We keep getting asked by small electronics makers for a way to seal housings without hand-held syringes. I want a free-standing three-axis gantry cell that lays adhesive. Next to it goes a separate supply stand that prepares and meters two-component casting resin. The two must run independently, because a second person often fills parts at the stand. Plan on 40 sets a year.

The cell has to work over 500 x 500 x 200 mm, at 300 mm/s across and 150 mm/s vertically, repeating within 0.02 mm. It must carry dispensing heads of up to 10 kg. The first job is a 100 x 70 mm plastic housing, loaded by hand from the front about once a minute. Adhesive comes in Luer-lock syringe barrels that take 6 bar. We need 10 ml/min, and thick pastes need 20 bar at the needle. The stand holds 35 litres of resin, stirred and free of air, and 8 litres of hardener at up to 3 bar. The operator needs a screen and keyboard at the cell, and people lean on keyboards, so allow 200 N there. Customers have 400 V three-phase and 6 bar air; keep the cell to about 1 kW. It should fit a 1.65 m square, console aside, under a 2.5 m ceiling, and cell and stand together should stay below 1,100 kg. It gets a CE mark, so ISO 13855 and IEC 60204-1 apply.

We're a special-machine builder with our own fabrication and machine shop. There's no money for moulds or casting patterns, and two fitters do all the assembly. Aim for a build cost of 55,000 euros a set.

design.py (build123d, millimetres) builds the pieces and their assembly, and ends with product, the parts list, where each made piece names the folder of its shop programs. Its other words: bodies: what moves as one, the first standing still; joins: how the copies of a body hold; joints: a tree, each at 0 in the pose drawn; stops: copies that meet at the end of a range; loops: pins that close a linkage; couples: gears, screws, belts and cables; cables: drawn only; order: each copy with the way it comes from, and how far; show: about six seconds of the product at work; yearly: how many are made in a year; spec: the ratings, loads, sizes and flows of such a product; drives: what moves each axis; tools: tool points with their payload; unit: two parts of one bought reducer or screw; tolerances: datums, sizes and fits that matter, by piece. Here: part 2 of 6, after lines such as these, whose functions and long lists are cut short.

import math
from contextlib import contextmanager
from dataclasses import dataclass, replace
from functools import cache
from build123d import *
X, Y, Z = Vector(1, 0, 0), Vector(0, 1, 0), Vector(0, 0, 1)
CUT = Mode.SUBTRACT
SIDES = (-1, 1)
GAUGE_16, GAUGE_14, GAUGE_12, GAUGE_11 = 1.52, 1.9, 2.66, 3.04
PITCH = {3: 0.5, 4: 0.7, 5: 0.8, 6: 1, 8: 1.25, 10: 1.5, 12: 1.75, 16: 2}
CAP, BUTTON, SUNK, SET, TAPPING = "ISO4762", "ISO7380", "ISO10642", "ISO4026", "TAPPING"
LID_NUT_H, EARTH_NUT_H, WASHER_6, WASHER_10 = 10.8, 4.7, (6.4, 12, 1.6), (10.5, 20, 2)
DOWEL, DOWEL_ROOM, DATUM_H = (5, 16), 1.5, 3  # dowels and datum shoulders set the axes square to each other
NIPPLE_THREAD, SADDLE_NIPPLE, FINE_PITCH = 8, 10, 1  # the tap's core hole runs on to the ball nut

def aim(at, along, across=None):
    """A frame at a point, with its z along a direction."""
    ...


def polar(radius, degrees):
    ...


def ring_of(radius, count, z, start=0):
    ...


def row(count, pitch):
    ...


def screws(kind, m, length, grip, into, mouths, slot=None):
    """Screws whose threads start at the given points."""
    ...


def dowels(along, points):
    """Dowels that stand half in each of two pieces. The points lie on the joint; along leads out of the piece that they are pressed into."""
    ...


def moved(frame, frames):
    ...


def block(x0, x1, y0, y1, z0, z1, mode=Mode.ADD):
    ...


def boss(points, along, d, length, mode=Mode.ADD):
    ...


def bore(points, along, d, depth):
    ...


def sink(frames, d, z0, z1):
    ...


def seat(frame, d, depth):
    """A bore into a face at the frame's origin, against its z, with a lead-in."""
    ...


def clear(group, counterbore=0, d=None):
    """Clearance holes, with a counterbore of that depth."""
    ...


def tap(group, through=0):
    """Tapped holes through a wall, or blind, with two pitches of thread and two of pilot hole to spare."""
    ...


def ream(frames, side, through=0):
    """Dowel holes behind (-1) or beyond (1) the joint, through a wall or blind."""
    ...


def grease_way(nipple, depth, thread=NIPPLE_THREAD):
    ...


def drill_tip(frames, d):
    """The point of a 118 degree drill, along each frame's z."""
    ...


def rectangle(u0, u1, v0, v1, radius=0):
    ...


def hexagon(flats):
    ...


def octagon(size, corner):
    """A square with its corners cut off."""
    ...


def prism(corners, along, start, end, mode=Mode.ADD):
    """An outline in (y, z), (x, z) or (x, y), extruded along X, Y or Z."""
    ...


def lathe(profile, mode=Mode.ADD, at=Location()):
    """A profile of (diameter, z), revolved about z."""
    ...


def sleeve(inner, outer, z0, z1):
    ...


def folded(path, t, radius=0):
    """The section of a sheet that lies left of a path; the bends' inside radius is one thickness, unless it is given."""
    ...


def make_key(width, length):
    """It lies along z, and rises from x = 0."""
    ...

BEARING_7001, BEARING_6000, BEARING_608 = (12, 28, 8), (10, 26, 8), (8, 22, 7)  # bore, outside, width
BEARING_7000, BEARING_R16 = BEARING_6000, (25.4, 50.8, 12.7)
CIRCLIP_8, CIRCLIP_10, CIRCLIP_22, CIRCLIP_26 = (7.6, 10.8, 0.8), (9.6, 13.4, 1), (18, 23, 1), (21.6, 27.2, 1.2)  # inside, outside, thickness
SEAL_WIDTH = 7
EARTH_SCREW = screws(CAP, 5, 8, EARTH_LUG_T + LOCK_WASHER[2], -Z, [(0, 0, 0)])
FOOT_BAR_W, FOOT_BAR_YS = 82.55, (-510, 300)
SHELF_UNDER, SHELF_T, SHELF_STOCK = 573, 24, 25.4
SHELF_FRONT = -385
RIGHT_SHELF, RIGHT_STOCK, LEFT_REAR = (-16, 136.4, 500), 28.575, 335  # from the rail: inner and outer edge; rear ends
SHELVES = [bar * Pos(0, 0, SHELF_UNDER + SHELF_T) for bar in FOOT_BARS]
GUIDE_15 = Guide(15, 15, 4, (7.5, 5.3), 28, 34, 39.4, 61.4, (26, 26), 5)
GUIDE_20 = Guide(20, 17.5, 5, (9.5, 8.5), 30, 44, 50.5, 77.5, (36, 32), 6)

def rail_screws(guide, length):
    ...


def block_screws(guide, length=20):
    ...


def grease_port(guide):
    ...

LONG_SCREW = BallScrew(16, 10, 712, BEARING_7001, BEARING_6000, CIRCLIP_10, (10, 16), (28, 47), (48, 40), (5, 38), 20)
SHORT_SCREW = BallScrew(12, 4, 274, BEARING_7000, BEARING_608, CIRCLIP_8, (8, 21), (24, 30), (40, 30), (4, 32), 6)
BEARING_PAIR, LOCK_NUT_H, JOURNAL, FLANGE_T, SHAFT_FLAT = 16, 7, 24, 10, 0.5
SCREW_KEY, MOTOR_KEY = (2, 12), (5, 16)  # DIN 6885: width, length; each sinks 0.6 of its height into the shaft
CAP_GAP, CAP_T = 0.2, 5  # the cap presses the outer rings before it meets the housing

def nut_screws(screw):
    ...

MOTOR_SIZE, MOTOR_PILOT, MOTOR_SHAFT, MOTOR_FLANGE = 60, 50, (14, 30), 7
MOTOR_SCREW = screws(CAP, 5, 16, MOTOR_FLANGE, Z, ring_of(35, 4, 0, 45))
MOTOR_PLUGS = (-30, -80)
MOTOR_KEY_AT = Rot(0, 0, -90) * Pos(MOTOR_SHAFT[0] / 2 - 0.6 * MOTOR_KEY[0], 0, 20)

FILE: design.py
@cache
def make_servo(length):
    half = MOTOR_SIZE / 2
    with BuildPart() as motor:
        prism(rectangle(-half, half, -half, half, 3), Z, -MOTOR_FLANGE, 0)
        prism(octagon(MOTOR_SIZE, 18), Z, -length, -MOTOR_FLANGE)
        boss([(0, 0, 0)], Z, MOTOR_PILOT - 0.02, 3)
        for z in MOTOR_PLUGS:  # power and encoder plugs
            block(-10, 10, half, half + 13, z - 11, z + 11)
        bore([(0, 0, 3)], -Z, MOTOR_SHAFT[0] + 0.1, 60)
        clear(MOTOR_SCREW)
    return motor.part


@cache
def make_servo_shaft(keyed=False):
    d, length = MOTOR_SHAFT
    with BuildPart() as shaft:
        lathe([(0, -56.9), (d, -56.9), (d, length - 0.5), (d - 1, length), (0, length)])
        if keyed:
            add(MOTOR_KEY_AT * make_key(*MOTOR_KEY), mode=CUT)
            block(-d, d, d / 2 - SHAFT_FLAT, d, 8, length, CUT)
    return shaft.part


# The drive of X and Y, in the screw's frame; it stands on y = -AXIS_H
AXIS_H, DRIVE_LENGTH, DRIVE_POCKET = 32, 76, (-66, -19, 42, 12)  # pocket: from, to, width, floor
MOTOR_ON_DRIVE = Pos(0, 0, -DRIVE_LENGTH)
DRIVE_SCREW = screws(CAP, 5, 16, 6, -Y, [(x, -AXIS_H, z) for x in row(2, 26) for z in (-28, -57)])
DRIVE_DOWELS = dowels(Y, [(0, -AXIS_H, z) for z in (-28, -57)])
CAP_SCREW = screws(CAP, 4, 12, CAP_T + CAP_GAP, -Z, [(x, y, -CAP_GAP) for x in row(2, 32) for y in row(2, 32)])
COUPLING_D, COUPLING_ZS = 30, (-62, -27)
COUPLING_SCREW = screws(CAP, 3, 10, 4.5, -Y, [(10.5, -0.5, z) for z in (COUPLING_ZS[0] + 5, COUPLING_ZS[1] - 5)])
TAIL_T, TAIL_HALF, TAIL_TOP = 20, 30, 20
TAIL_SCREW = screws(CAP, 5, 55, 46, -Y, [(x, -AXIS_H, LONG_SCREW.length + TAIL_T / 2) for x in row(2, 44)])


@cache
def make_drive_block():
    z0, z1, width, floor = DRIVE_POCKET
    with BuildPart() as housing:
        block(-AXIS_H, AXIS_H, -AXIS_H, AXIS_H, -DRIVE_LENGTH, -CAP_GAP)
        prism(rectangle(-width / 2, width / 2, z0, z1, 8.5), Y, floor - AXIS_H, AXIS_H, CUT)
        seat(Pos(0, 0, -CAP_GAP), BEARING_7001[1], BEARING_PAIR - CAP_GAP)
        bore([(0, 0, 0)], -Z, BEARING_7001[1] - 4, -z1)
        seat(aim((0, 0, -DRIVE_LENGTH), -Z), MOTOR_PILOT, 4)
        bore([(0, 0, -DRIVE_LENGTH)], Z, COUPLING_D + 4, DRIVE_LENGTH + z0 + 3)
        clear(DRIVE_SCREW, floor - DRIVE_SCREW.grip)
        ream(DRIVE_DOWELS, 1, floor)
        tap(CAP_SCREW)
        tap(MOTOR_SCREW.on(MOTOR_ON_DRIVE))
    return housing.part


def bearing_cap(group, half_x, half_y, hole):
    with BuildPart() as cap:
        prism(rectangle(-half_x, half_x, -half_y, half_y, 3), Z, 0, CAP_T)
        bore([(0, 0, 0)], Z, hole, CAP_T)
        clear(group)
    return cap.part


@cache
def make_bearing_cap():
    return bearing_cap(CAP_SCREW, 22, 22, BEARING_7001[1] - 4.5)


@cache
def make_coupling():
    """A jaw coupling with two slit clamping hubs."""
    z0, z1 = COUPLING_ZS
    middle = (z0 + z1) / 2
    with BuildPart() as coupling:
        lathe([(MOTOR_SHAFT[0], z0), (COUPLING_D, z0), (COUPLING_D, middle - 4), (COUPLING_D - 2, middle - 4), (COUPLING_D - 2, middle + 4),
               (COUPLING_D, middle + 4), (COUPLING_D, z1),
               (LONG_SCREW.drive_end[0], z1), (LONG_SCREW.drive_end[0], middle + 1), (MOTOR_SHAFT[0], middle + 1)])
        block(0, COUPLING_D, -0.5, 0.5, z0, z0 + 11, CUT)
        block(0, COUPLING_D, -0.5, 0.5, z1 - 11, z1, CUT)
        clear(COUPLING_SCREW, 12, 5.8)
        tap(COUPLING_SCREW, 12)
    return coupling.part


@cache
def make_tail_block():
    z = LONG_SCREW.length
    with BuildPart() as housing:
        block(-TAIL_HALF, TAIL_HALF, -AXIS_H, TAIL_TOP, 0, TAIL_T)
        seat(aim((0, 0, 0), -Z), BEARING_6000[1], TAIL_T)
        clear(TAIL_SCREW.on(Pos(0, 0, -z)), AXIS_H + TAIL_TOP - TAIL_SCREW.grip)
    return housing.part


# Buffers, stop bolts and limit switches stand on a wall at z = 0 and point to +z
BUFFER_D, BUFFER_H, BUFFER_STUD, STUD_REACH, SWITCH_THREAD, STOP_WALL = 20, 20, 6, 18, 12, 20
# A switch senses over 10: it stops the drive 3 before the buffer is met. The bolt ends the buffer's stroke, 2 ahead of the switch's face.
BOLT_H, SWITCH_H = 15, 13
BOLT_STUD = screws(SET, 6, 6, 0, -Z, [(0, 0, 0)])


@cache
def make_buffer():
    with BuildPart() as buffer:
        lathe([(0, -STUD_REACH), (BUFFER_STUD, -STUD_REACH), (BUFFER_STUD, 0), (BUFFER_D, 0), (BUFFER_D, BUFFER_H, 1.5), (0, BUFFER_H)])
    return buffer.part


@cache
def make_stop_bolt():
    with BuildPart() as bolt:
        lathe([(0, -BOLT_STUD.length), (BOLT_STUD.m, -BOLT_STUD.length), (BOLT_STUD.m, 0), (10, 0), (10, BOLT_H - 0.5), (9, BOLT_H), (0, BOLT_H)])
        prism(hexagon(10), Z, 0, BOLT_H - 4)
    return bolt.part


@cache
def make_limit_switch():
    with BuildPart() as switch:
        boss([(0, 0, -STOP_WALL - 8)], Z, SWITCH_THREAD, STOP_WALL + 8 + SWITCH_H)
        prism(hexagon(17), Z, -STOP_WALL - 4, -STOP_WALL)  # its lock nut, drawn tight
    return switch.part


def stop_holes(bolt, buffer, switch):
    tap(BOLT_STUD.on(bolt))
    sink([buffer], BUFFER_STUD, 0, -STOP_WALL)
    sink([switch], SWITCH_THREAD, 0, -STOP_WALL)  # M12 x 1


# ---------------------------------------------------------------- Y axis

Y_RANGE, X_RANGE, Z_RANGE = (-60, 450), (-335, 175), (-5, 205)  # from buffer to buffer
ALONG_Y = Rot(0, 0, 90)
LEFT_RAIL_LENGTH, RIGHT_RAIL_LENGTH = 700, 760
LEFT_RAIL, RIGHT_RAIL = Pos(0, -20, 0) * ALONG_Y, Pos(0, 75, 0) * ALONG_Y
FRONT_BLOCK_Y, REAR_BLOCK_Y = -195, -40
Y_BLOCKS = [SHELVES[k] * Pos(0, y, 0) * ALONG_Y for k, y in ((0, FRONT_BLOCK_Y), (1, FRONT_BLOCK_Y), (1, REAR_BLOCK_Y))]
Y_SCREW_OUT = 90  # from the right rail
Y_DRIVE = SHELVES[1] * aim((Y_SCREW_OUT, 350, AXIS_H), -Y, X)
SHOE_T, SHOE_HALF, SHOE_OUTER, SHOE_YS = 25, 26, 54, (-235, 0)
SHOES = [shelf * Pos(0, 0, GUIDE_20.top) for shelf in SHELVES]
Y_NUT_Y, BRACKET_LENGTH, BRACKET_ARM, BRACKET_SIDE = -135, 64, -44, 28
Y_NUT = SHELVES[1] * aim((Y_SCREW_OUT, Y_NUT_Y, AXIS_H), -Y, X)
BRACKET_SEAT = GUIDE_20.top + SHOE_T - AXIS_H
BRACKET_SCREW = screws(CAP, 6, 25, 14, -Y, [(BRACKET_ARM, BRACKET_SEAT, BRACKET_LENGTH / 2 + dz) for dz in row(2, 22)])
BRACKET_DOWELS = dowels(Y, [(BRACKET_ARM, BRACKET_SEAT, BRACKET_LENGTH / 2 + dz) for dz in row(2, 50)])  # they carry the thrust
Y_NIPPLE = aim((BRACKET_SIDE, 0, LONG_SCREW.grease_z), X)
Y_STOP_X, Y_STOP_HALF, Y_STOP_H, STOP_SHOULDER = 20, 30, 56, 10
Y_STOPS = [SHELVES[1] * Pos(Y_STOP_X, SHOE_YS[0] + Y_RANGE[0] - BUFFER_H, 0),
           SHELVES[1] * Pos(Y_STOP_X, SHOE_YS[1] + Y_RANGE[1] + BUFFER_H, 0) * Rot(0, 0, 180)]
Y_BOLT, Y_BUFFER, Y_SWITCH = [aim((x, 0, GUIDE_20.top + SHOE_T / 2), Y) for x in row(3, 20)]
Y_STOP_SCREW = screws(CAP, 5, 60, 50, -Z, [(x, -STOP_WALL / 2, 0) for x in row(2, 17)])
Y_TRAY_LEGS = (-85, 245)
Y_TRAY_SCREW = screws(BUTTON, 5, 12, GAUGE_11, X, [(-FOOT_BAR_W / 2, y + dy, -SHELF_T / 2) for y in Y_TRAY_LEGS for dy in row(2, 20)])


@cache
def make_left_shelf():
    with BuildPart() as shelf:
        block(-FOOT_BAR_W / 2, FOOT_BAR_W / 2, SHELF_FRONT, LEFT_REAR, -SHELF_T, 0)
        tap(rail_screws(GUIDE_20, LEFT_RAIL_LENGTH).on(LEFT_RAIL))
        tap(Y_TRAY_SCREW)
    return shelf.part


@cache
def make_right_shelf():
    """Its rail is the master, and is pushed against a shoulder; the left rail is set by the bridge. Two more shoulders back the stops."""
    inner, outer, rear = RIGHT_SHELF
    drive, middle = SHELVES[1].inverse() * Y_DRIVE, RIGHT_RAIL.position.Y
    with BuildPart() as shelf:
        block(inner, outer, SHELF_FRONT, rear, -SHELF_T, 0)
        block(inner, -GUIDE_20.width / 2, middle - RIGHT_RAIL_LENGTH / 2, middle + RIGHT_RAIL_LENGTH / 2, 0, DATUM_H)
        with Locations(*moved(SHELVES[1].inverse(), Y_STOPS)):
            block(-Y_STOP_HALF, Y_STOP_HALF, -STOP_WALL - STOP_SHOULDER, -STOP_WALL, 0, DATUM_H)
        tap(rail_screws(GUIDE_20, RIGHT_RAIL_LENGTH).on(RIGHT_RAIL))
        tap(Y_STOP_SCREW.on(*Y_STOPS).within(SHELVES[1]))
        tap(DRIVE_SCREW.on(drive))
        tap(TAIL_SCREW.on(drive))
        ream(moved(drive, DRIVE_DOWELS), -1, SHELF_T)
    return shelf.part


@cache
def make_y_stop():
    with BuildPart() as stop:
        block(-Y_STOP_HALF, Y_STOP_HALF, -STOP_WALL, 0, 0, Y_STOP_H)
        stop_holes(Y_BOLT, Y_BUFFER, Y_SWITCH)
        clear(Y_STOP_SCREW, Y_STOP_H - Y_STOP_SCREW.grip)
    return stop.part


@cache
def make_y_nut_bracket():
    top = BRACKET_SEAT + BRACKET_SCREW.grip
    with BuildPart() as bracket:
        prism([(-26, -22), (BRACKET_SIDE, -22), (BRACKET_SIDE, top), (-54, top), (-54, BRACKET_SEAT), (-26, BRACKET_SEAT, 10)], Z, 0, BRACKET_LENGTH)
        seat(aim((0, 0, 0), -Z), LONG_SCREW.nut[0], BRACKET_LENGTH)
        tap(nut_screws(LONG_SCREW))
        clear(BRACKET_SCREW)
        ream(BRACKET_DOWELS, 1, BRACKET_SCREW.grip)
        grease_way(Y_NIPPLE, BRACKET_SIDE)
    return bracket.part


# ---------------------------------------------------------------- Bridge: y = 0 is the beam's front, z = 0 its underside

BEAM_Y = -148
BRIDGE = Pos(0, BEAM_Y, SHOES[0].position.Z + SHOE_T)
BEAM_H, BEAM_DEEP, BEAM_WALL, BEAM_SKIM = 177.8, 50, 9.525, 0.8
BAR_FACES, BAR_DEEP = (-320, 360), 55.5  # inner faces of the two end bars
X_AXIS_Z, X_RAIL_GAP, X_RAIL_LENGTH = 95, 118, 675
X_DRIVE = aim((BAR_FACES[0] + LONG_SCREW.length, -AXIS_H, X_AXIS_Z), -X, -Z)
BEAM_ENDS = (BAR_FACES[0] - STOP_WALL, X_DRIVE.position.X + DRIVE_LENGTH)
X_RAILS = [aim((sum(BAR_FACES) / 2, 0, X_AXIS_Z + dz), -Y, X) for dz in row(2, X_RAIL_GAP)]
BEAM_SCREWS = [screws(CAP, 6, 25, 16, Z, [(x, BEAM_DEEP / 2 + dy, 0) for x in xs for dy in row(2, 20)]) for xs in ((-326, -294), (294, 380))]
BEAM_DOWELS = dowels(Z, [(x, BEAM_DEEP / 2, 0) for x in (310, 455)])
RAIL_PIN, RAIL_PIN_OUT = (5, 12), 3.5  # the lower rail is the master, and rests on three pins
RAIL_PINS = [X_RAILS[0] * Pos(x, -(GUIDE_15.width + RAIL_PIN[0]) / 2, RAIL_PIN_OUT - RAIL_PIN[1]) for x in row(3, 300)]
BARS = [Pos(BAR_FACES[0] - STOP_WALL / 2, 0, 0), Pos(BAR_FACES[1] + STOP_WALL / 2, 0, 0)]
BAR_SCREW = screws(CAP, 5, 60, 50, Y, [(0, 0, z) for z in (22, 164)])
X_COVER_SCREWS = [screws(BUTTON, 4, 10, GAUGE_16, Y, [(0, -BAR_DEEP, z) for z in (11, middle, 150)]) for middle in (44, 68)]
X_COVER_SCREW = X_COVER_SCREWS[0].on(BARS[0]) + X_COVER_SCREWS[1].on(BARS[1])
X_BOLTS = [aim((-side * STOP_WALL / 2, -44, X_AXIS_Z - 60), X * -side) for side in SIDES]
X_BUFFERS = [aim((-side * STOP_WALL / 2, -41, X_AXIS_Z + 44), X * -side) for side in SIDES]
X_SWITCHES = [aim((-side * STOP_WALL / 2, -35, X_AXIS_Z - 42), X * -side) for side in SIDES]
X_TRAY_SCREW = screws(BUTTON, 5, 12, GAUGE_11, -Y, [(x, BEAM_DEEP, 155) for x in range(-310, 331, 160)])
BEAM_EARTH = aim((-280, BEAM_DEEP, 110), Y, -X)
SHOE_INNER, SHOE_FRONT = 160, -203
GREASER, GREASER_OUTLET = Pos(82, -190, SHOE_T), aim((-8, 12, 10), Y)
GREASER_SCREW = screws(CAP, 5, 40, 32, -Z, [(0, 0, 0)])
RIGHT_SHOE_DOWELS = moved(SHOES[1].inverse(), moved(BRIDGE, BEAM_DOWELS) + moved(Y_NUT, BRACKET_DOWELS))


def shoe_holes(k, blocks):
    clear(block_screws(GUIDE_20).on(*blocks).within(SHOES[k]), SHOE_T - block_screws(GUIDE_20).grip)
    clear(BEAM_SCREWS[k].on(BRIDGE).within(SHOES[k]), SHOE_T - BEAM_SCREWS[k].grip)


@cache
def make_left_shoe():
    rear = BEAM_Y + BEAM_DEEP
    with BuildPart() as shoe:
        prism([(-SHOE_HALF, SHOE_YS[0], 2), (SHOE_HALF - 4, SHOE_YS[0], 2), (SHOE_HALF - 4, SHOE_FRONT, 10), (SHOE_INNER, SHOE_FRONT, 2),
               (SHOE_INNER, rear, 2), (40, rear, 10), (-SHOE_HALF, -155, 10)], Z, 0, SHOE_T)
        shoe_holes(0, Y_BLOCKS[:1])
        tap(GREASER_SCREW.on(GREASER))
    return shoe.part


@cache
def make_right_shoe():
    rear, (front, back), edge = BEAM_Y + BEAM_DEEP, SHOE_YS, -GUIDE_20.block_width / 2
    corners = [(-SHOE_HALF, front, 2), (SHOE_OUTER, front, 2), (SHOE_OUTER, back, 2), (-SHOE_HALF, back, 2), (-SHOE_HALF, rear, 10),
               (-SHOE_INNER, rear, 2), (-SHOE_INNER, BEAM_Y - 10, 2), (-SHOE_HALF, BEAM_Y - 10, 10)]
    with BuildPart() as shoe:
        prism(corners, Z, -DATUM_H, SHOE_T)
        block(edge, SHOE_OUTER, front, back, -DATUM_H, 0, CUT)  # leaves a shoulder along the blocks' datum side
        block(-SHOE_INNER, -SHOE_HALF, front, back, -DATUM_H, 0, CUT)
        shoe_holes(1, Y_BLOCKS[1:])
        tap(BRACKET_SCREW.on(Y_NUT).within(SHOES[1]))
        ream(RIGHT_SHOE_DOWELS, -1)
    return shoe.part


@cache
def make_grease_block():
    with BuildPart() as greaser:
        block(-16, 16, -12, 12, 0, 38)
        clear(GREASER_SCREW, 6)
        lathe([(0, 0), (8, 0), (8, 4), (4.5, 5), (6.5, 8), (3, 11), (0, 11)], at=aim((-16, 0, 26), -X))
        lathe([(4, 0), (8, 0), (8, 6), (4, 6)], at=GREASER_OUTLET)  # a tube leads from here to the left block
    return greaser.part


@cache
def make_beam():
    wall = BEAM_WALL - BEAM_SKIM
    with BuildPart() as beam:
        prism(rectangle(0, BEAM_DEEP, 0, BEAM_H), X, *BEAM_ENDS)
        prism(rectangle(wall, BEAM_DEEP - BEAM_WALL, BEAM_WALL, BEAM_H - BEAM_WALL), X, *BEAM_ENDS, CUT)
        tap(rail_screws(GUIDE_15, X_RAIL_LENGTH).on(*X_RAILS), wall)
        tap(BAR_SCREW.on(*BARS), wall)
        tap(DRIVE_SCREW.on(X_DRIVE), wall)
        ream(moved(X_DRIVE, DRIVE_DOWELS), -1, wall)
        sink(RAIL_PINS, RAIL_PIN[0], RAIL_PIN[1] - RAIL_PIN_OUT - wall, RAIL_PIN[1])
        ream(BEAM_DOWELS, 1, BEAM_WALL)
        tap(BEAM_SCREWS[0] + BEAM_SCREWS[1], BEAM_WALL)
        tap(X_TRAY_SCREW, BEAM_WALL)
        tap(EARTH_SCREW.on(BEAM_EARTH), BEAM_WALL)
    return beam.part


def end_bar(k):
    block(-STOP_WALL / 2, STOP_WALL / 2, -BAR_DEEP, 0, 5, BEAM_H)
    stop_holes(X_BOLTS[k], X_BUFFERS[k], X_SWITCHES[k])
    bore([(-STOP_WALL / 2, -grease_port(GUIDE_15).position.Z, at.position.Z) for at in X_RAILS], X, 9, STOP_WALL)  # a grease gun reaches the blocks
    clear(BAR_SCREW, BAR_DEEP - BAR_SCREW.grip)
    tap(X_COVER_SCREWS[k])


@cache
def make_tail_bar():
    with BuildPart() as bar:
        end_bar(0)
        seat(aim((STOP_WALL / 2, -AXIS_H, X_AXIS_Z), X), BEARING_6000[1], STOP_WALL)
    return bar.part


@cache
def make_end_bar():
    with BuildPart() as bar:
        end_bar(1)
        prism([(0, X_AXIS_Z - 13), (0, X_AXIS_Z + 13), (-AXIS_H - 12, X_AXIS_Z + 13, 10), (-AXIS_H - 12, X_AXIS_Z - 13, 10)], X, -STOP_WALL / 2,
              STOP_WALL / 2, CUT)
    return bar.part


@cache
def make_bridge_cover():
    front, t = -BAR_DEEP - GAUGE_16, GAUGE_16
    with BuildPart() as cover:
        prism(folded([(front, BEAM_H + 2), (front, 0.5), (-3, 0.5)], t), X, BAR_FACES[0] - STOP_WALL, BAR_FACES[1] + STOP_WALL)
        prism(rectangle(-308, BEAM_ENDS[1], 26, 46, 4), Y, front, front + t, CUT)  # slot for the saddle's rib; the cover slides off it to the left
        clear(X_COVER_SCREW)
    return cover.part


# ---------------------------------------------------------------- X carriage: the saddle's y = 0 lies on the blocks

SADDLE_HALF, SADDLE_T, SADDLE_H, SADDLE_BOSS, RIB_H = 65, 25, 79, 20, 8
SADDLE = BRIDGE * Pos(BAR_FACES[0] + BUFFER_H + SADDLE_HALF - X_RANGE[0], -GUIDE_15.top, X_AXIS_Z)
X_BLOCKS = [aim((x, GUIDE_15.top, z), -Y, X) for z in row(2, X_RAIL_GAP) for x in row(2, 66)]
X_NUT = aim((SADDLE_BOSS, GUIDE_15.top - AXIS_H, 0), -X, -Z)
RIB_XS, RIB_ZS = (-60, 35), ((-66, -52), (89, 101))
CARRIAGE_T = 12
Z_UNIT = SADDLE * Pos(-32, -SADDLE_T - RIB_H - CARRIAGE_T, 57)  # y = 0: the carriage plate's front; z = 0: under the head plate
RIB_DOWELS = dowels(-Y, [(-32, -SADDLE_T - RIB_H, sum(zs) / 2) for zs in RIB_ZS])
X_NIPPLE = aim((SADDLE_BOSS - LONG_SCREW.grease_z, -12, RIB_ZS[1][1]), Z)
RIB_SCREW = screws(CAP, 6, 16, 5.5, Y, [(x, -SADDLE_T - RIB_H, sum(RIB_ZS[k]) / 2) for k, x in ((0, -46), (0, -18), (1, -46), (1, -18), (1, 22))])


@cache
def make_saddle():
    notch, half, r, edge = 35, SADDLE_HALF, 6.5, (GUIDE_15.block_width - X_RAIL_GAP) / 2
    with BuildPart() as saddle:
        prism([(-half, -SADDLE_H), (half, -SADDLE_H), (half, -notch), (SADDLE_BOSS, -notch, r), (SADDLE_BOSS, notch, r), (half, notch),
               (half, SADDLE_H), (RIB_XS[1], SADDLE_H, 8), (RIB_XS[1], RIB_ZS[1][1]),
               (-half, RIB_ZS[1][1]), (-half, notch), (-SADDLE_BOSS, notch, r), (-SADDLE_BOSS, -notch, r), (-half, -notch)], Y, -SADDLE_T, DATUM_H)
        for z0, z1 in ((-SADDLE_H, edge), (r - notch, RIB_ZS[1][1])):  # leaves a shoulder that lies on the lower blocks
            block(-half, half, 0, DATUM_H, z0, z1, CUT)
        block(-SADDLE_BOSS, SADDLE_BOSS, 0, 18, r - notch, notch - r)
        for zs in RIB_ZS:
            block(*RIB_XS, -SADDLE_T - RIB_H, -SADDLE_T, *zs)
        seat(X_NUT * Rot(180, 0, 0), LONG_SCREW.nut[0], 2 * SADDLE_BOSS)
        tap(nut_screws(LONG_SCREW).on(X_NUT))
        clear(block_screws(GUIDE_15).on(*X_BLOCKS), SADDLE_T - block_screws(GUIDE_15).grip)
        tap(RIB_SCREW)
        ream(RIB_DOWELS, -1)
        grease_way(X_NIPPLE, RIB_ZS[1][1], SADDLE_NIPPLE)
    return saddle.part


# ---------------------------------------------------------------- Z unit: the blocks and the nut stand, the body with its motor moves

Z_RAIL_X, Z_RAIL_LENGTH, Z_BAR = 42, 370, (34, 12, 374)
Z_BAR_FRONT = -GUIDE_15.top - Z_BAR[1]
Z_BARS = [Pos(side * Z_RAIL_X, -GUIDE_15.top, 0) for side in SIDES]
Z_RAIL = aim((0, 0, -3 - Z_RAIL_LENGTH / 2), Y, Z)
Z_BLOCKS = [bar * aim((0, 0, z), Y, Z) for bar in Z_BARS for z in (-44, -131)]
Z_BLOCK_SCREW = block_screws(GUIDE_15, 10)
Z_SCREW_Y, BELT_CENTRES = -25, 50
Z_DRIVE = aim((0, Z_SCREW_Y, -CAP_GAP), -Z, X)
Z_MOTOR = Pos(0, Z_SCREW_Y - BELT_CENTRES, 0) * Rot(0, 0, -90)
Z_NUT, Z_BRACKET_H, CARRIAGE_RIGHT = Pos(0, Z_SCREW_Y, -48), 25, 68
Z_NIPPLE, CROSS_WAY = aim((CARRIAGE_RIGHT, CARRIAGE_T / 2, Z_NUT.position.Z + SHORT_SCREW.grease_z), X), 4.5
Z_BRACKET_SCREW = screws(CAP, 5, 16, 6.5, -Y, [(x, -Z_SCREW_Y, Z_BRACKET_H - 6) for x in row(2, 30)])
HEAD_HALF, HEAD_YS, HEAD_T, BOX_H, LID_T = 52, (-106, -2), 19, 42, 12
Z_CAP_SCREW = screws(CAP, 3, 12, CAP_T + CAP_GAP, -Z, [(x, y, -CAP_GAP) for x in row(2, 34) for y in row(2, 24)])
HEAD_SCREW = screws(CAP, 5, 25, 13, -Z, [(0, -Z_BAR[1] / 2, 0)])
LID_SCREW = screws(CAP, 4, 60, 49.5, -Z, [(x, y, HEAD_T) for x in row(2, 91) for y in (HEAD_YS[0] + 7, HEAD_YS[1] - 7)])
BAR_DOWELS = dowels(Z, [(x, -Z_BAR[1] / 2, 0) for x in row(2, 20)])  # a bar serves left or right; the inner hole is used
HEAD_DOWELS = [Z_BARS[0] * BAR_DOWELS[1], Z_BARS[1] * BAR_DOWELS[0]]
HOSE_NOTCH, HOSE_NOTCH_D = (HEAD_HALF, -56, 6), 16
HEAD_CABLES, LID_CABLES, LID_GROMMET_D = [(side * 40, -64) for side in SIDES], (35, -56), 25
Z_TAIL_ZS = (-309, -274)
Z_TAIL_SCREW = screws(CAP, 6, 60, 51, Y, [(0, -Z_BAR[1], -301)])
FACE_HALF, FACE_T, FACE_ZS = 71, 12, (-354, 23)

FACE_Y = HEAD_YS[0] - FACE_T
FACE_SCREWS = [screws(BUTTON, 8, 20, 7, Y, [(x, HEAD_YS[0], z) for x in row(2, 70)]) for z in (HEAD_T / 2, -286)]
FACE_DOWELS = dowels(-Y, [(x, HEAD_YS[0], -283) for x in row(2, 102)])
LUG_X, LUG_HALF, LUG_REACH = -73, 11, 60
Z_STOPS = [Pos(LUG_X, 0, Z_TAIL_ZS[0] + Z_RANGE[0] - BUFFER_H), Pos(LUG_X, 0, Z_TAIL_ZS[1] + Z_RANGE[1] + BUFFER_H) * Rot(0, 180, 0)]
Z_BOLT, Z_BUFFER, Z_SWITCH = Pos(0, -13, 0), Pos(0, -31, 0), Pos(0, -50, 0)
Z_STOP_SCREW = screws(CAP, 5, 16, 6.5, -Y, [(x, 0, -13) for x in row(2, 12)])
GUARD_X, GUARD_ZS = -118, (-169, 139)
GUARD_SCREW = screws(BUTTON, 5, 12, GAUGE_11, Y, [(-100, 0, z) for z in (-120, 20)])
MAST_X = -168
MAST_SCREW = screws(BUTTON, 5, 12, GAUGE_11, -Y, [(MAST_X + 22, CARRIAGE_T, z) for z in (70, 94)])
PULLEY_TEETH, PULLEY_OD, BELT_W, BELT_Z = 20, 31, 10, 25  # T5; the belt runs within the length of the motor's shaft
PULLEY_HUB, TEETH_HALF = 25, BELT_W / 2 + 0.5
PULLEY_SCREWS = [screws(SET, 4, 5, 0, -X, [(d / 2 - SHAFT_FLAT + 5, 0, z)])
                 for d, z in ((SHORT_SCREW.drive_end[0], BELT_Z + 13), (MOTOR_SHAFT[0], BELT_Z - 12))]  # the keys carry the torque
SCREW_PULLEY, MOTOR_PULLEY = Pos(0, Z_SCREW_Y, 0), Pos(0, Z_SCREW_Y - BELT_CENTRES, 0)
BELT_BACK, IDLER_D, IDLER_BORE, IDLER_THROW, IDLER_ZS = 1, 22, 14, 3, (0.8, 13, 15)  # the idler swings on its screw to tighten the belt
IDLER = Pos(-PULLEY_OD / 2 - BELT_BACK - IDLER_D / 2, -43, HEAD_T)
IDLER_SCREW = screws(CAP, 4, 25, IDLER_ZS[2], -Z, [(0, IDLER_THROW, 0)])


@cache
def make_carriage_plate():
    low, top, left, right = Z_STOPS[0].position.Z - STOP_WALL - STOP_SHOULDER, 46, LUG_X - LUG_HALF - 3, CARRIAGE_RIGHT
    with BuildPart() as plate:
        prism([(left, low, 2), (left + 30, low, 2), (left + 30, -270, 10), (right, -270, 2), (right, top, 2), (MAST_X + 38, top, 10), (MAST_X + 38, 106, 2),
               (MAST_X + 8, 106, 2), (MAST_X + 8, top - 10, 10),
               (GUARD_X, -10, 10), (GUARD_X, -140, 2), (left, -140, 10)], Y, 0, CARRIAGE_T)
        block(Z_RAIL_X + GUIDE_15.block_width / 2, right, -DATUM_H, 0, -155, -20)  # shoulders for the right blocks, and behind each stop
        with Locations(*Z_STOPS):
            block(-LUG_HALF, LUG_HALF, -DATUM_H, 0, -STOP_WALL - STOP_SHOULDER, -STOP_WALL)
        clear(RIB_SCREW.on(SADDLE).within(Z_UNIT), CARRIAGE_T - RIB_SCREW.grip)
        ream(moved(Z_UNIT.inverse() * SADDLE, RIB_DOWELS), 1, CARRIAGE_T)
        for group in (Z_BLOCK_SCREW.on(*Z_BLOCKS), Z_BRACKET_SCREW.on(Z_NUT), Z_STOP_SCREW.on(*Z_STOPS)):
            clear(group, CARRIAGE_T - group.grip)
        tap(GUARD_SCREW + MAST_SCREW, CARRIAGE_T)
        grease_way(Z_NIPPLE, right + 4)
        drill_tip([Z_NIPPLE * aim((0, 0, -right - 4), -Z)], NIPPLE_THREAD - FINE_PITCH)
        bore([(0, 0, Z_NIPPLE.position.Z)], Y, CROSS_WAY, CARRIAGE_T / 2)
    return plate.part


@cache
def make_z_nut_bracket():
    with BuildPart() as bracket:
        block(-22, 22, -17, -Z_SCREW_Y, 0, Z_BRACKET_H)
        seat(aim((0, 0, 0), -Z), SHORT_SCREW.nut[0], Z_BRACKET_H)
        tap(nut_screws(SHORT_SCREW))
        tap(Z_BRACKET_SCREW)
        bore([(0, 0, SHORT_SCREW.grease_z)], Y, CROSS_WAY, -Z_SCREW_Y)
    return bracket.part


@cache
def make_z_stop():
    with BuildPart() as lug:
        block(-LUG_HALF, LUG_HALF, -LUG_REACH, 0, -STOP_WALL, 0)
        stop_holes(Z_BOLT, Z_BUFFER, Z_SWITCH)
        tap(Z_STOP_SCREW)
    return lug.part


@cache
def make_z_rail_bar():
    w, t, length = Z_BAR
    with BuildPart() as bar:
        block(-w / 2, w / 2, -t, 0, -length, 0)
        block(GUIDE_15.width / 2, w / 2, 0, DATUM_H, -length, 0)  # the rail's shoulder
        ream(BAR_DOWELS, -1)
        drill_tip([at * aim((0, 0, -DOWEL_ROOM), -Z) for at in BAR_DOWELS], DOWEL[0] - 0.2)
        tap(rail_screws(GUIDE_15, Z_RAIL_LENGTH).on(Z_RAIL), t)
        tap(Z_TAIL_SCREW, t)
        tap(HEAD_SCREW)
    return bar.part


def head_outline():
    return rectangle(-HEAD_HALF, HEAD_HALF, *HEAD_YS, 2)


@cache
def make_z_head_plate():
    with BuildPart() as plate:
        prism(head_outline(), Z, 0, HEAD_T)
        seat(Z_DRIVE * Pos(0, 0, -CAP_GAP), BEARING_7000[1], BEARING_PAIR - CAP_GAP)
        sink([SCREW_PULLEY], BEARING_7000[1] - 4, 0, HEAD_T)
        seat(Z_MOTOR * Rot(180, 0, 0), MOTOR_PILOT, HEAD_T)
        bore([(x, y, 0) for x, y in HEAD_CABLES], Z, 17, HEAD_T)
        tap(MOTOR_SCREW.on(Z_MOTOR))
        tap(Z_CAP_SCREW.on(Z_DRIVE))
        tap(LID_SCREW)
        tap(IDLER_SCREW.on(IDLER))
        tap(FACE_SCREWS[0])
        clear(HEAD_SCREW.on(*Z_BARS), HEAD_T - HEAD_SCREW.grip)
        ream(HEAD_DOWELS, 1)
        bore([(0, HEAD_YS[0], PULLEY_SCREWS[1].seats[0].position.Z)], Y, 4.5, BELT_CENTRES / 2)  # a key reaches the motor pulley's set screw
    return plate.part


@cache
def make_z_bearing_cap():
    return bearing_cap(Z_CAP_SCREW, 22, 17, BEARING_7000[1] - 4.5)


@cache
def make_belt_box():
    front, rear = HEAD_YS[0] + 4, HEAD_YS[1] - 3
    right = [(38, front, 8), (38, front + 14, 3), (HEAD_HALF - 3, front + 26, 8), (HEAD_HALF - 3, rear - 26, 8), (38, rear - 14, 3), (38, rear, 8)]
    with BuildPart() as box:
        prism(head_outline(), Z, 0, BOX_H)
        prism(right + [(-x, y, r) for x, y, r in right[::-1]], Z, 0, BOX_H, CUT)
        clear(LID_SCREW.on(Pos(0, 0, -HEAD_T)))
        bore([HOSE_NOTCH], -X, HOSE_NOTCH_D, 4)
    return box.part


@cache
def make_belt_lid():
    with BuildPart() as lid:
        prism(head_outline(), Z, 0, LID_T)
        bore([(*LID_CABLES, 0)], Z, LID_GROMMET_D, LID_T)
        clear(LID_SCREW.on(Pos(0, 0, -HEAD_T - BOX_H)), BOX_H + LID_T - LID_SCREW.grip)
    return lid.part


def pulley_teeth():
    with BuildSketch() as teeth:
        Circle(PULLEY_OD / 2)
        with PolarLocations(PULLEY_OD / 2, PULLEY_TEETH):
            Polygon((0.3, 1.7), (-1.95, 0.9), (-1.95, -0.9), (0.3, -1.7), align=None, mode=CUT)
    extrude(Pos(0, 0, BELT_Z) * teeth.sketch, amount=TEETH_HALF, both=True)


def pulley_bore(d, key, screw):
    bore([(0, 0, 0)], Z, d, 2 * BELT_Z)
    block(-d / 2 - 0.4 * key - 0.2, 0, -key / 2, key / 2, 0, 2 * BELT_Z, CUT)
    sink(screw.seats, screw.m, 2, -6)


@cache
def make_screw_pulley():
    d = SHORT_SCREW.drive_end[0]
    with BuildPart() as pulley:
        pulley_teeth()
        boss([(0, 0, BELT_Z + TEETH_HALF)], Z, PULLEY_HUB - 6, 13)
        pulley_bore(d, SCREW_KEY[0], PULLEY_SCREWS[0])
        bore([(0, 0, 0)], Z, 20, JOURNAL - CAP_GAP)  # recess over the lock nut, up to the shaft's shoulder
    return pulley.part


@cache
def make_motor_pulley():
    with BuildPart() as pulley:
        pulley_teeth()
        for side in SIDES:
            boss([(0, 0, BELT_Z + side * TEETH_HALF)], Z * side, 36, 1.5)
        boss([(0, 0, BELT_Z - TEETH_HALF)], -Z, PULLEY_HUB, 11)
        pulley_bore(MOTOR_SHAFT[0], MOTOR_KEY[0], PULLEY_SCREWS[1])
    return pulley.part


@cache
def make_belt():
    """The loop lies about the origin and (0, -BELT_CENTRES)."""
    with BuildPart() as belt:
        with BuildSketch(Plane.XY.offset(BELT_Z)):
            with Locations((0, -BELT_CENTRES / 2)):
                SlotCenterToCenter(BELT_CENTRES, PULLEY_OD + 2 * BELT_BACK, 90)
                SlotCenterToCenter(BELT_CENTRES, PULLEY_OD, 90, mode=CUT)
        extrude(amount=BELT_W / 2, both=True)
    return belt.part


@cache
def make_idler_post():
    low, high, top = IDLER_ZS
    with BuildPart() as post:
        lathe([(0, 0), (IDLER_BORE + 3, 0), (IDLER_BORE + 3, low), (IDLER_BORE, low), (IDLER_BORE, high), (0, high)])
        prism(hexagon(IDLER_BORE + 2), Z, high, top)
        clear(IDLER_SCREW)
    return post.part


@cache
def make_idler_roller():
    with BuildPart() as roller:
        sleeve(IDLER_BORE + 0.06, IDLER_D, IDLER_ZS[0] + 0.1, IDLER_ZS[1] - 0.1)
    return roller.part


@cache
def make_z_tail_block():
    """Its tongue spaces the two rail bars."""
    side, inner, ear, y = Z_RAIL_X + Z_BAR[0] / 2, Z_RAIL_X - Z_BAR[0] / 2 - 0.02, LUG_X - LUG_HALF, Z_BAR_FRONT
    tongue = [(inner + 9, y), (inner + 9, y - 6, 4.2), (inner, y - 6, 4.2), (inner, y + 9), (19, y + 15, 5), (19, -7, 5)]
    with BuildPart() as tail:
        prism([(side, HEAD_YS[0], 2), (side, y, 2), *tongue, *[(-x, *rest) for x, *rest in tongue[::-1]], (LUG_X + 10, y, 4), (LUG_X + 10, -6, 2),
               (ear, -6, 2), (ear, -LUG_REACH, 5), (-side, HEAD_YS[0], 2)], Z, *Z_TAIL_ZS)
        seat(Pos(0, Z_SCREW_Y, Z_TAIL_ZS[1]), BEARING_608[1], BEARING_608[2] + 0.7)
        bore([(0, Z_SCREW_Y, Z_TAIL_ZS[0])], Z, BEARING_608[1] - 4, Z_TAIL_ZS[1] - Z_TAIL_ZS[0])
        clear(Z_TAIL_SCREW.on(*Z_BARS), y - HEAD_YS[0] - Z_TAIL_SCREW.grip)
        tap(FACE_SCREWS[1])
        ream(FACE_DOWELS, -1)
    return tail.part


PUMP_PLATE_HALF, PUMP_PLATE_T, PUMP_PLATE_ZS = 60, 12, (-514, -288)
PUMP_PLATE_Y = FACE_Y - PUMP_PLATE_T
# The tool face: four M6 on 80 x 30, and two dowels 104 apart
PUMP_PLATE_SCREW = screws(CAP, 6, 25, PUMP_PLATE_T + WASHER_6[2], Y, [(x, FACE_Y, z) for x in row(2, 80) for z in (-308, -338)])
TOOL_DOWELS = dowels(-Y, [(x, FACE_Y, -323) for x in row(2, 104)])


@cache
def make_slide_plate():
    with BuildPart() as plate:
        prism(rectangle(-FACE_HALF, FACE_HALF, *FACE_ZS, 2), Y, FACE_Y, HEAD_YS[0])
        clear(FACE_SCREWS[0] + FACE_SCREWS[1], FACE_T - FACE_SCREWS[0].grip, 19)
        bore([(x, FACE_Y, -21) for x in row(2, 86)], Y, 4.5, FACE_T)
        tap(PUMP_PLATE_SCREW, FACE_T)
        ream(FACE_DOWELS, 1)
        ream(TOOL_DOWELS, -1, FACE_T)
    return plate.part


@cache
def make_cable_guard():
    front, edge = -72, GUARD_X - 29
    with BuildPart() as guard:
        prism(folded([(GUARD_X + 30, 0), (GUARD_X, 0), (GUARD_X, front), (edge, front)], GAUGE_11), Z, *GUARD_ZS)
        fillet(guard.edges().filter_by(Axis.Y).group_by(Axis.X)[0], 8)
        clear(GUARD_SCREW)
    return guard.part


# ---------------------------------------------------------------- Cable chains: a link runs from its eye at the origin to its pins at +x

LINK_PITCH, LINK_H, LINK_SIDE, LINK_PIN = 56, 42, 3, 10
CHAIN_SEAT = LINK_H / 2 + 1
X_CHAIN_W, Y_CHAIN_W = 50, 70
TRAY_TOP = 200  # above the beam's underside
X_SLOPES = (0, 0, 0, 8, 30, 68, 106, 140, 166, 180, 192)  # of each free link, and of the run that follows
Y_SLOPES = (0, 0, 0, 0, 0, 10, 45, 80, 115, 150, 182, 200)
X_FIXED_LINKS, X_RUN_LINKS, Y_FIXED_LINKS, Y_RUN_LINKS = 8, 4, 3, 2
LINK_BEND = (-3, 45)


def chain_frames(start, fixed, slopes, run):
    """The fixed run, each free link, the upper run and the end link."""
    frames, at = [start], Vector(fixed * LINK_PITCH, 0, 0)
    for k, slope in enumerate(slopes, 1):
        frames.append(start * Pos(at) * Rot(0, -slope, 0))
        dx, dz = polar(LINK_PITCH * (run if k == len(slopes) else 1), slope)
        at += Vector(dx, 0, dz)
    return frames + [start * Pos(at) * Rot(0, -180, 0)]


X_CHAIN_Y = BEAM_DEEP + 32
X_CHAIN = chain_frames(BRIDGE * Pos(-390, X_CHAIN_Y, TRAY_TOP + CHAIN_SEAT), X_FIXED_LINKS, X_SLOPES, X_RUN_LINKS)
Y_CHAIN_RISE = chain_frames(Location(), Y_FIXED_LINKS, Y_SLOPES, Y_RUN_LINKS)[-1].position.Z
Y_CHAIN = chain_frames(Pos(-525, 267, X_CHAIN[0].position.Z - Y_CHAIN_RISE) * Rot(0, 0, -90), Y_FIXED_LINKS, Y_SLOPES, Y_RUN_LINKS)


def chain_screws(side):
    """Through an end link's foot and its tray, into locking nuts: under the link (-1) at the fixed end, over it (1) at the moving end."""
    return screws(BUTTON, 4, 16, 4 + GAUGE_11, Z * side, [(42, y, side * (CHAIN_SEAT + GAUGE_11)) for y in row(2, 20)])


@cache
def make_chain_links(width, count=1, foot=0):
    r, outer = LINK_H / 2, width / 2
    inner = outer - LINK_SIDE - 0.2
    with BuildPart() as link:
        for side in SIDES:
            prism([(-r, -r, r - 0.1), (LINK_PITCH - r - 2, -r), (LINK_PITCH - r - 2, r), (-r, r, r - 0.1)], Y, side * (outer - LINK_SIDE), side * outer)
            prism([(r + 2, -r), (LINK_PITCH + r, -r, r - 0.1), (LINK_PITCH + r, r, r - 0.1), (r + 2, r)], Y, side * (inner - LINK_SIDE), side * inner)
            block(r + 2, LINK_PITCH - r - 2, side * inner, side * outer, -r, r)
            boss([(LINK_PITCH, side * inner, 0)], Y * side, LINK_PIN, LINK_SIDE)
            block(r + 2, LINK_PITCH - r - 2, -inner, inner, side * r, side * (r - 3))
            bore([(0, side * outer, 0)], Y * -side, LINK_H - 10, 0.6)
        bore([(0, -outer, 0)], Y, LINK_PIN + 0.2, width)
    with BuildPart() as run:
        with Locations(*[(k * LINK_PITCH, 0, 0) for k in range(count)]):
            add(link.part)
        if count > 1:
            boss([(k * LINK_PITCH, inner, 0) for k in range(1, count)], Y, LINK_PIN + 1, 1)
        if foot:
            block(r + 2, 50, LINK_SIDE + 1 - inner, inner - LINK_SIDE - 1, foot * (CHAIN_SEAT - 4), foot * CHAIN_SEAT)
            for y in row(4, 8):  # comb, to which the cables are tied
                block(50, 62, y - 2, y + 2, foot * (CHAIN_SEAT - 4), foot * CHAIN_SEAT)
            clear(chain_screws(foot))
    return run.part


@cache
def make_y_chain_tray():
    edge, top = -FOOT_BAR_W / 2, Y_CHAIN[0].position.Z - CHAIN_SEAT - SHELVES[0].position.Z
    t, (front, rear) = GAUGE_11, Y_TRAY_LEGS
    with BuildPart() as tray:
        prism(folded([(edge, -SHELF_T), (edge, top), (edge - 85, top)], t), Y, 70, rear + 20)
        block(edge - t, edge, front - 20, 70, -SHELF_T, top - 4 * t)
        prism([(front + 20, -SHELF_T - 1), (rear - 20, -SHELF_T - 1), (rear - 20, top - 32, 6), (front + 20, top - 32, 6)], X, edge - t, edge, CUT)
        clear(Y_TRAY_SCREW)
        clear(chain_screws(-1).on(Y_CHAIN[0]).within(SHELVES[0]))
    return tray.part


@cache
def make_x_chain_tray():
    t, y = GAUGE_11, BEAM_DEEP
    with BuildPart() as tray:
        prism(folded([(y + 62, TRAY_TOP), (y, TRAY_TOP), (y, 140)], t), X, BEAM_ENDS[0], BAR_FACES[1] + STOP_WALL)
        prism([(BEAM_ENDS[0], y + 4 * t), (BEAM_ENDS[0], y + 62), (-420, y + 62, 10), (-465, y + 106, 5), (-565, y + 106, 5), (-565, y + 70, 5),
               (-480, y + 70, 10), (-440, y + 4 * t, 10)], Z, TRAY_TOP - t, TRAY_TOP)
        clear(X_TRAY_SCREW)
        clear((chain_screws(-1).on(X_CHAIN[0]) + chain_screws(1).on(Y_CHAIN[-1])).within(BRIDGE))
    return tray.part


@cache
def make_chain_mast():
    t, end = GAUGE_11, (Z_UNIT.inverse() * X_CHAIN[-1]).position
    top, far = end.Z - CHAIN_SEAT, end.Y + X_CHAIN_W / 2
    with BuildPart() as mast:
        prism(folded([(MAST_X, 60), (MAST_X, CARRIAGE_T), (MAST_X + 36, CARRIAGE_T)], t), Z, 58, 106)
        prism(folded([(end.X - 30, top), (MAST_X, top), (MAST_X, 136)], t), Y, CARRIAGE_T + 4 * t, far)
        prism([(CARRIAGE_T + 4 * t, 58), (100, 58, 5), (100, 136, 5), (far, 136), (far, 150), (CARRIAGE_T + 4 * t, 150)], X, MAST_X, MAST_X + t)
        clear(MAST_SCREW)
        clear(chain_screws(1).on(X_CHAIN[-1]).within(Z_UNIT))
    return mast.part


# ---------------------------------------------------------------- Progressive cavity pump: z = 0 is the clamp's underside

PUMP_OUT, PUMP_Z = 64, -482
PUMP_ON_Z = Pos(0, PUMP_PLATE_Y - PUMP_OUT, PUMP_Z)
PUMP = Z_UNIT * PUMP_ON_Z
NOZZLE_D, STATOR_HOUSING_D, INLET_D, BEARING_HOUSING_D, MOTOR_TUBE_D, PUMP_TOP_D = 31, 38, 54, 57, 49, 56
NEEDLE_Z, LUER_Z, NOZZLE_Z, STATOR_Z, INLET_Z, BEARING_Z, TUBE_Z, PUMP_CAP_Z, PUMP_TOP_Z = -177, -142, -126, -106, -50, 14, 64, 180, 241
NOZZLE_THREAD, STATOR_THREAD, INLET_THREAD, TUBE_THREAD = 28, 30, 36, 44
SPIGOT, SOCKET, THREAD_ZS = 12, 13.6, (2, 8.5, 10.5)  # a spigot's thread from and to, a socket's to; the gap takes a 2 mm O-ring
STATOR_D, STATOR_ZS = 22, (STATOR_Z + SPIGOT, INLET_Z + 4)
ROTOR_D, ROTOR_THROW, ROTOR_LEAD, ROTOR_GRIP = 5, 0.5, 7, 0.1  # a turn moves 4 x throw x diameter x twice the lead, 0.14 ml
ROD_D, ROD_ZS, ROD_END = 3.5, (-41, 22), (6, 10)  # bent by the throw it bears 260 MPa, and 180 MPa in shear at the rated torque
THROAT_D, PEG_D, PEGS, STATOR_SQUEEZE = 12, 3, ring_of(8.5, 2, STATOR_ZS[1], 45), 0.3
CHAMBER_D, PORT_Z, PORT_THREAD, PORT_ANGLE = 16, -26, 10, 16
LUER_TIP, LUER_TAPER, LUER_THREAD, LUER_PITCH = 4, 0.06, 7.8, 2.5  # Luer lock, ISO 80369-7
PUMP_BEARING_Z, WEB_ZS, TANG, TANG_ZS = 50, (88, 93), 5, (73, 82)
SHAFT_END_Z, SHAFT_ROOM, NOZZLE_BORE, NOZZLE_PORT, GEAR_MOTOR_PILOT, PUMP_CAP_BORE = 26, 14, 6, (10, 12), 22, 38
PUMP_SEAL_D, PUMP_SEAL_TOP = 22, 46
ROTOR_PIN = (3, 10)  # drives the rotor both ways
ROTOR_PIN_AT = aim((-ROTOR_PIN[1] / 2, 0, SHAFT_END_Z + 5.5), X)
BLEED_THREAD = 5
HIGH_BLEED = Rot(0, 0, 215) * aim((BEARING_HOUSING_D / 2, 0, PUMP_SEAL_TOP - SEAL_WIDTH - 4), X)  # lets the air out from under the seal
LOW_BLEED = Rot(0, 0, -60) * aim((INLET_D / 2, 0, -9), X)
SEAM_W, SEAM_DEEP, TUBE_SEAM_Z, CAP_SEAM_Z = 1.1, 0.4, 140, 212
GEAR_MOTOR_SCREW = screws(CAP, 3, 10, WEB_ZS[1] - WEB_ZS[0], Z, ring_of(14, 4, WEB_ZS[1], 45))
GEAR_MOTOR_TOP = WEB_ZS[1] + 110.5
PLUG_THREAD, PLUGS = 12, [Pos(x, 0, PUMP_TOP_Z) for x in row(2, 22)]
PURGE = aim((-MOTOR_TUBE_D / 2, 0, 153), -X, Y)
CLAMP_HALF, CLAMP_H, CLAMP_FRONT, CLAMP_GAP = 47, 14, 46, 2
CLAMP_SCREW = screws(CAP, 5, 50, 41, Y, [(x, CLAMP_GAP / 2, CLAMP_H / 2) for x in row(2, 78)])
CLAMP_BACK_SCREW = screws(CAP, 5, 20, PUMP_PLATE_T, -Y, [(x, PUMP_OUT, CLAMP_H / 2) for x in row(2, 50)])
CLAMP_DOWELS = dowels(-Y, [(x, PUMP_OUT, CLAMP_H / 2) for x in row(2, 70)])
SYRINGE_OUT, SYRINGE_D, ELBOW_D, ELBOW_WALL, ELBOW_R = 134, 39, 7.938, 1, 20
FITTING_END, FITTING_GRIP, ELBOW_TOP, SYRINGE_ZS, EAR = 62, 14, 26, (48, 200), (36, 9, 3)
INLET = Rot(0, 0, PORT_ANGLE)
SYRINGE = INLET * Pos(SYRINGE_OUT, 0, 0)
STRAP_Z = -359
STRAP_SCREW = screws(CAP, 6, 16, GAUGE_11 + WASHER_6[2], Y, [(x, PUMP_PLATE_Y, STRAP_Z) for x in (0, 40)])
CLIP = Pos(*polar(SYRINGE_OUT, PORT_ANGLE), STRAP_Z - PUMP_Z)
CLIP_T, CLIP_BACK = 0.8, PUMP_OUT - GAUGE_11 - CLIP.position.Y
CLIP_SCREW = screws(BUTTON, 3, 5, CLIP_T, Y, [(0, CLIP_BACK, 0)])


def spigot(thread, z, up):
    """A fine thread from a shoulder at z: relief, thread, plain nose."""
    root = thread - 1.6
    return [(d, z + up * h) for d, h in ((root, 0), (root, THREAD_ZS[0]), (thread, THREAD_ZS[0]), (thread, THREAD_ZS[1]), (root, THREAD_ZS[1] + 0.8),
        (root, SPIGOT))]


def socket(thread, z, up, deep=SOCKET):
    """A fine thread into a face at z, with its run-out."""
    return [(d, z + up * h) for d, h in ((thread, 0), (thread, THREAD_ZS[2]), (thread - FINE_PITCH, THREAD_ZS[2]), (thread - FINE_PITCH, deep))]


def flats(across, z0, z1):
    for side in SIDES:
        block(-across, across, side * across / 2, side * across, z0, z1, CUT)


def luer_cone(tip, rise):
    return LUER_TIP + LUER_TAPER * rise, tip + rise


def seam(d, z):
    lathe(rectangle(d - 2 * SEAM_DEEP, d + 1, z, z + SEAM_W), CUT)


def bleed_port(at, depth):
    sink([at], BLEED_THREAD, 0, -8)
    sink([at], BLEED_THREAD - PITCH[BLEED_THREAD], -8, -depth)


@cache
def make_pump_nozzle():
    thread, core = (NOZZLE_Z + deep for deep in NOZZLE_PORT)
    with BuildPart() as nozzle:  # port M10 x 1
        lathe([(PORT_THREAD, NOZZLE_Z), (NOZZLE_D - 2, NOZZLE_Z), (NOZZLE_D, NOZZLE_Z + 1), (NOZZLE_D, STATOR_Z), *spigot(NOZZLE_THREAD, STATOR_Z, 1),
               (NOZZLE_BORE, STATOR_Z + SPIGOT), (NOZZLE_BORE, core),
               (PORT_THREAD - FINE_PITCH, core), (PORT_THREAD - FINE_PITCH, thread), (PORT_THREAD, thread)])
    return nozzle.part


@cache
def make_needle_lock():
    tip, root, stud = LUER_Z - 2, LUER_Z + 5.5, NOZZLE_Z + 8
    with BuildPart() as lock:
        lathe([(2, tip), luer_cone(tip, 0), luer_cone(tip, root - tip), (LUER_THREAD, root), (LUER_THREAD, LUER_Z), (14, LUER_Z), (15, LUER_Z + 0.5),
               (15, NOZZLE_Z), (PORT_THREAD, NOZZLE_Z), (PORT_THREAD, stud),
               (NOZZLE_BORE, stud), (2, NOZZLE_Z)])
        flats(13, NOZZLE_Z - 7, NOZZLE_Z)
    return lock.part


@cache
def make_stator_housing():
    with BuildPart() as housing:
        lathe([(STATOR_HOUSING_D - 2, STATOR_Z), (STATOR_HOUSING_D, STATOR_Z + 1), (STATOR_HOUSING_D, INLET_Z), *spigot(STATOR_THREAD, INLET_Z, 1),
               (THROAT_D, INLET_Z + SPIGOT), (THROAT_D, STATOR_ZS[1]),
               (STATOR_D, STATOR_ZS[1]), (STATOR_D, STATOR_Z + SOCKET), *socket(NOZZLE_THREAD, STATOR_Z, 1)[::-1]])
        flats(34, STATOR_Z, STATOR_Z + 18)
        bore(PEGS, Z, PEG_D + 0.2, SPIGOT)  # for the pegs that keep the stator from turning
    return housing.part


@cache
def make_inlet_housing():
    with BuildPart() as housing:
        lathe([(INLET_D - 8, INLET_Z), (INLET_D, INLET_Z + 4), (INLET_D, BEARING_Z), *socket(INLET_THREAD, BEARING_Z, -1),
               (CHAMBER_D, BEARING_Z - SOCKET), (CHAMBER_D, INLET_Z + SOCKET), *socket(STATOR_THREAD, INLET_Z, 1)[::-1]])
        bore([(INLET_D / 2, 0, PORT_Z)], -X, PORT_THREAD, 10)  # M10 x 1
        bore([(INLET_D / 2, 0, PORT_Z)], -X, PORT_THREAD - FINE_PITCH, INLET_D / 2)
        bleed_port(LOW_BLEED, INLET_D / 2)
    return housing.part


@cache
def make_pump_bearing_housing():
    """It is wider than the inlet housing, and its shoulder rests on the clamp."""
    fit, low, top = BEARING_6000[1], BEARING_Z - SPIGOT, PUMP_BEARING_Z + BEARING_PAIR
    with BuildPart() as housing:
        lathe([*spigot(INLET_THREAD, BEARING_Z, -1)[::-1], (BEARING_HOUSING_D - 1, BEARING_Z), (BEARING_HOUSING_D, BEARING_Z + 0.5),
               (BEARING_HOUSING_D, TUBE_Z - 8), (MOTOR_TUBE_D, TUBE_Z), *spigot(TUBE_THREAD, TUBE_Z, 1),
               (fit + 1, TUBE_Z + SPIGOT), (fit, TUBE_Z + SPIGOT - 0.5), (fit, PUMP_BEARING_Z), (PUMP_SEAL_D + 1, PUMP_BEARING_Z),
               (PUMP_SEAL_D, PUMP_BEARING_Z - 0.5), (PUMP_SEAL_D, PUMP_SEAL_TOP - SEAL_WIDTH), (SHAFT_ROOM, PUMP_SEAL_TOP - SEAL_WIDTH), (SHAFT_ROOM, low)])
        for (_, groove, t), z in ((CIRCLIP_26, top), (CIRCLIP_22, PUMP_SEAL_TOP)):
            bore([(0, 0, z)], Z, groove, t + 0.1)
        bleed_port(HIGH_BLEED, BEARING_HOUSING_D / 2)
    return housing.part


@cache
def make_motor_tube():
    with BuildPart() as tube:
        lathe([(MOTOR_TUBE_D, TUBE_Z), (MOTOR_TUBE_D, PUMP_CAP_Z), *socket(TUBE_THREAD, PUMP_CAP_Z, -1), (40, PUMP_CAP_Z - SOCKET), (40, WEB_ZS[1]),
               (GEAR_MOTOR_PILOT, WEB_ZS[1]), (GEAR_MOTOR_PILOT, WEB_ZS[0]), *socket(TUBE_THREAD, TUBE_Z, 1, WEB_ZS[0] - TUBE_Z)[::-1]])
        clear(GEAR_MOTOR_SCREW)
        sink([PURGE], 5, 0, -6)
        flats(46, 128, 150)
        seam(MOTOR_TUBE_D, TUBE_SEAM_Z)
    return tube.part


@cache
def make_pump_cap():
    with BuildPart() as cap:
        lathe([*spigot(TUBE_THREAD, PUMP_CAP_Z, -1)[::-1], (MOTOR_TUBE_D, PUMP_CAP_Z), (PUMP_TOP_D, PUMP_CAP_Z + 12), (PUMP_TOP_D, PUMP_TOP_Z - 3),
               (PUMP_TOP_D - 6, PUMP_TOP_Z), (0, PUMP_TOP_Z), (0, PUMP_TOP_Z - 8),
               (PUMP_CAP_BORE, PUMP_TOP_Z - 8), (PUMP_CAP_BORE, PUMP_CAP_Z - SPIGOT)])
        sink(PLUGS, PLUG_THREAD, 0, -8)  # M12 x 1
        seam(PUMP_TOP_D, CAP_SEAM_Z)
    return cap.part


@cache
def make_pump_shaft():
    d, groove, top = BEARING_6000[0], CIRCLIP_10[0], PUMP_BEARING_Z + BEARING_PAIR
    with BuildPart() as shaft:
        lathe([(0, SHAFT_END_Z), (d - 1.6, SHAFT_END_Z), (d, SHAFT_END_Z + 2), (d, PUMP_BEARING_Z - 1.1), (groove, PUMP_BEARING_Z - 1.1),
               (groove, PUMP_BEARING_Z), (d, PUMP_BEARING_Z), (d, top), (14, top),
               (14, TANG_ZS[1] - 0.5), (13, TANG_ZS[1]), (0, TANG_ZS[1])])
        bore([(0, 0, SHAFT_END_Z)], Z, ROD_END[0], ROD_END[1] + 1)
        sink([ROTOR_PIN_AT], ROTOR_PIN[0], 0, ROTOR_PIN[1])
        block(-10, 10, -TANG / 2 - 0.05, TANG / 2 + 0.05, TANG_ZS[0] - 1, TANG_ZS[1], CUT)
    return shaft.part


def twisted(section, about, lead, z0, z1):
    """A section at z1, screwed down to z0 about an upright through a point; right-handed."""
    return Solid.extrude_linear_with_rotation(section.moved(Pos(0, 0, z1)).face(), (*about, z1), (0, 0, z0 - z1), 360 * (z1 - z0) / lead)


@cache
def make_pump_rotor():
    """A one-start helix, whose axis orbits by the throw, on a hardened flexible rod."""
    (z0, z1), (low, high), (end, length) = STATOR_ZS, ROD_ZS, ROD_END
    with BuildSketch() as section:
        with Locations((2 * ROTOR_THROW, 0)):
            Circle(ROTOR_D / 2)
    with BuildPart() as rotor:
        add(twisted(section.sketch, (ROTOR_THROW, 0), ROTOR_LEAD, z0 + 1, z1))
        lathe([(0, z1), (8, z1), (8, z1 + 1), (ROD_D, low, 4), (ROD_D, high, 4), (8, SHAFT_END_Z - 1), (8, SHAFT_END_Z), (end - 0.03, SHAFT_END_Z),
               (end - 0.03, SHAFT_END_Z + length - 0.5), (end - 1, SHAFT_END_Z + length), (0, SHAFT_END_Z + length)])
        sink([ROTOR_PIN_AT], ROTOR_PIN[0], 0, ROTOR_PIN[1])
    return rotor.part


@cache
def make_pump_stator():
    """Rubber in a sleeve with two pegs; the nozzle squeezes the lip at its lower end. Its two-start cavity grips the rotor."""
    lip, end, top = STATOR_ZS[0] - STATOR_SQUEEZE, STATOR_Z + SOCKET, STATOR_ZS[1]
    with BuildSketch() as cavity:
        SlotCenterToCenter(4 * ROTOR_THROW, ROTOR_D - ROTOR_GRIP)
    with BuildPart() as stator:
        lathe([(0, lip), (14, lip), (16, end), (STATOR_D, end), (STATOR_D, top), (THROAT_D, top), (THROAT_D - 2, top - 2), (0, top - 2)])
        add(twisted(cavity.sketch, (0, 0), 2 * ROTOR_LEAD, lip - 1, top), mode=CUT)
        boss(PEGS, Z, PEG_D, 5)
    return stator.part
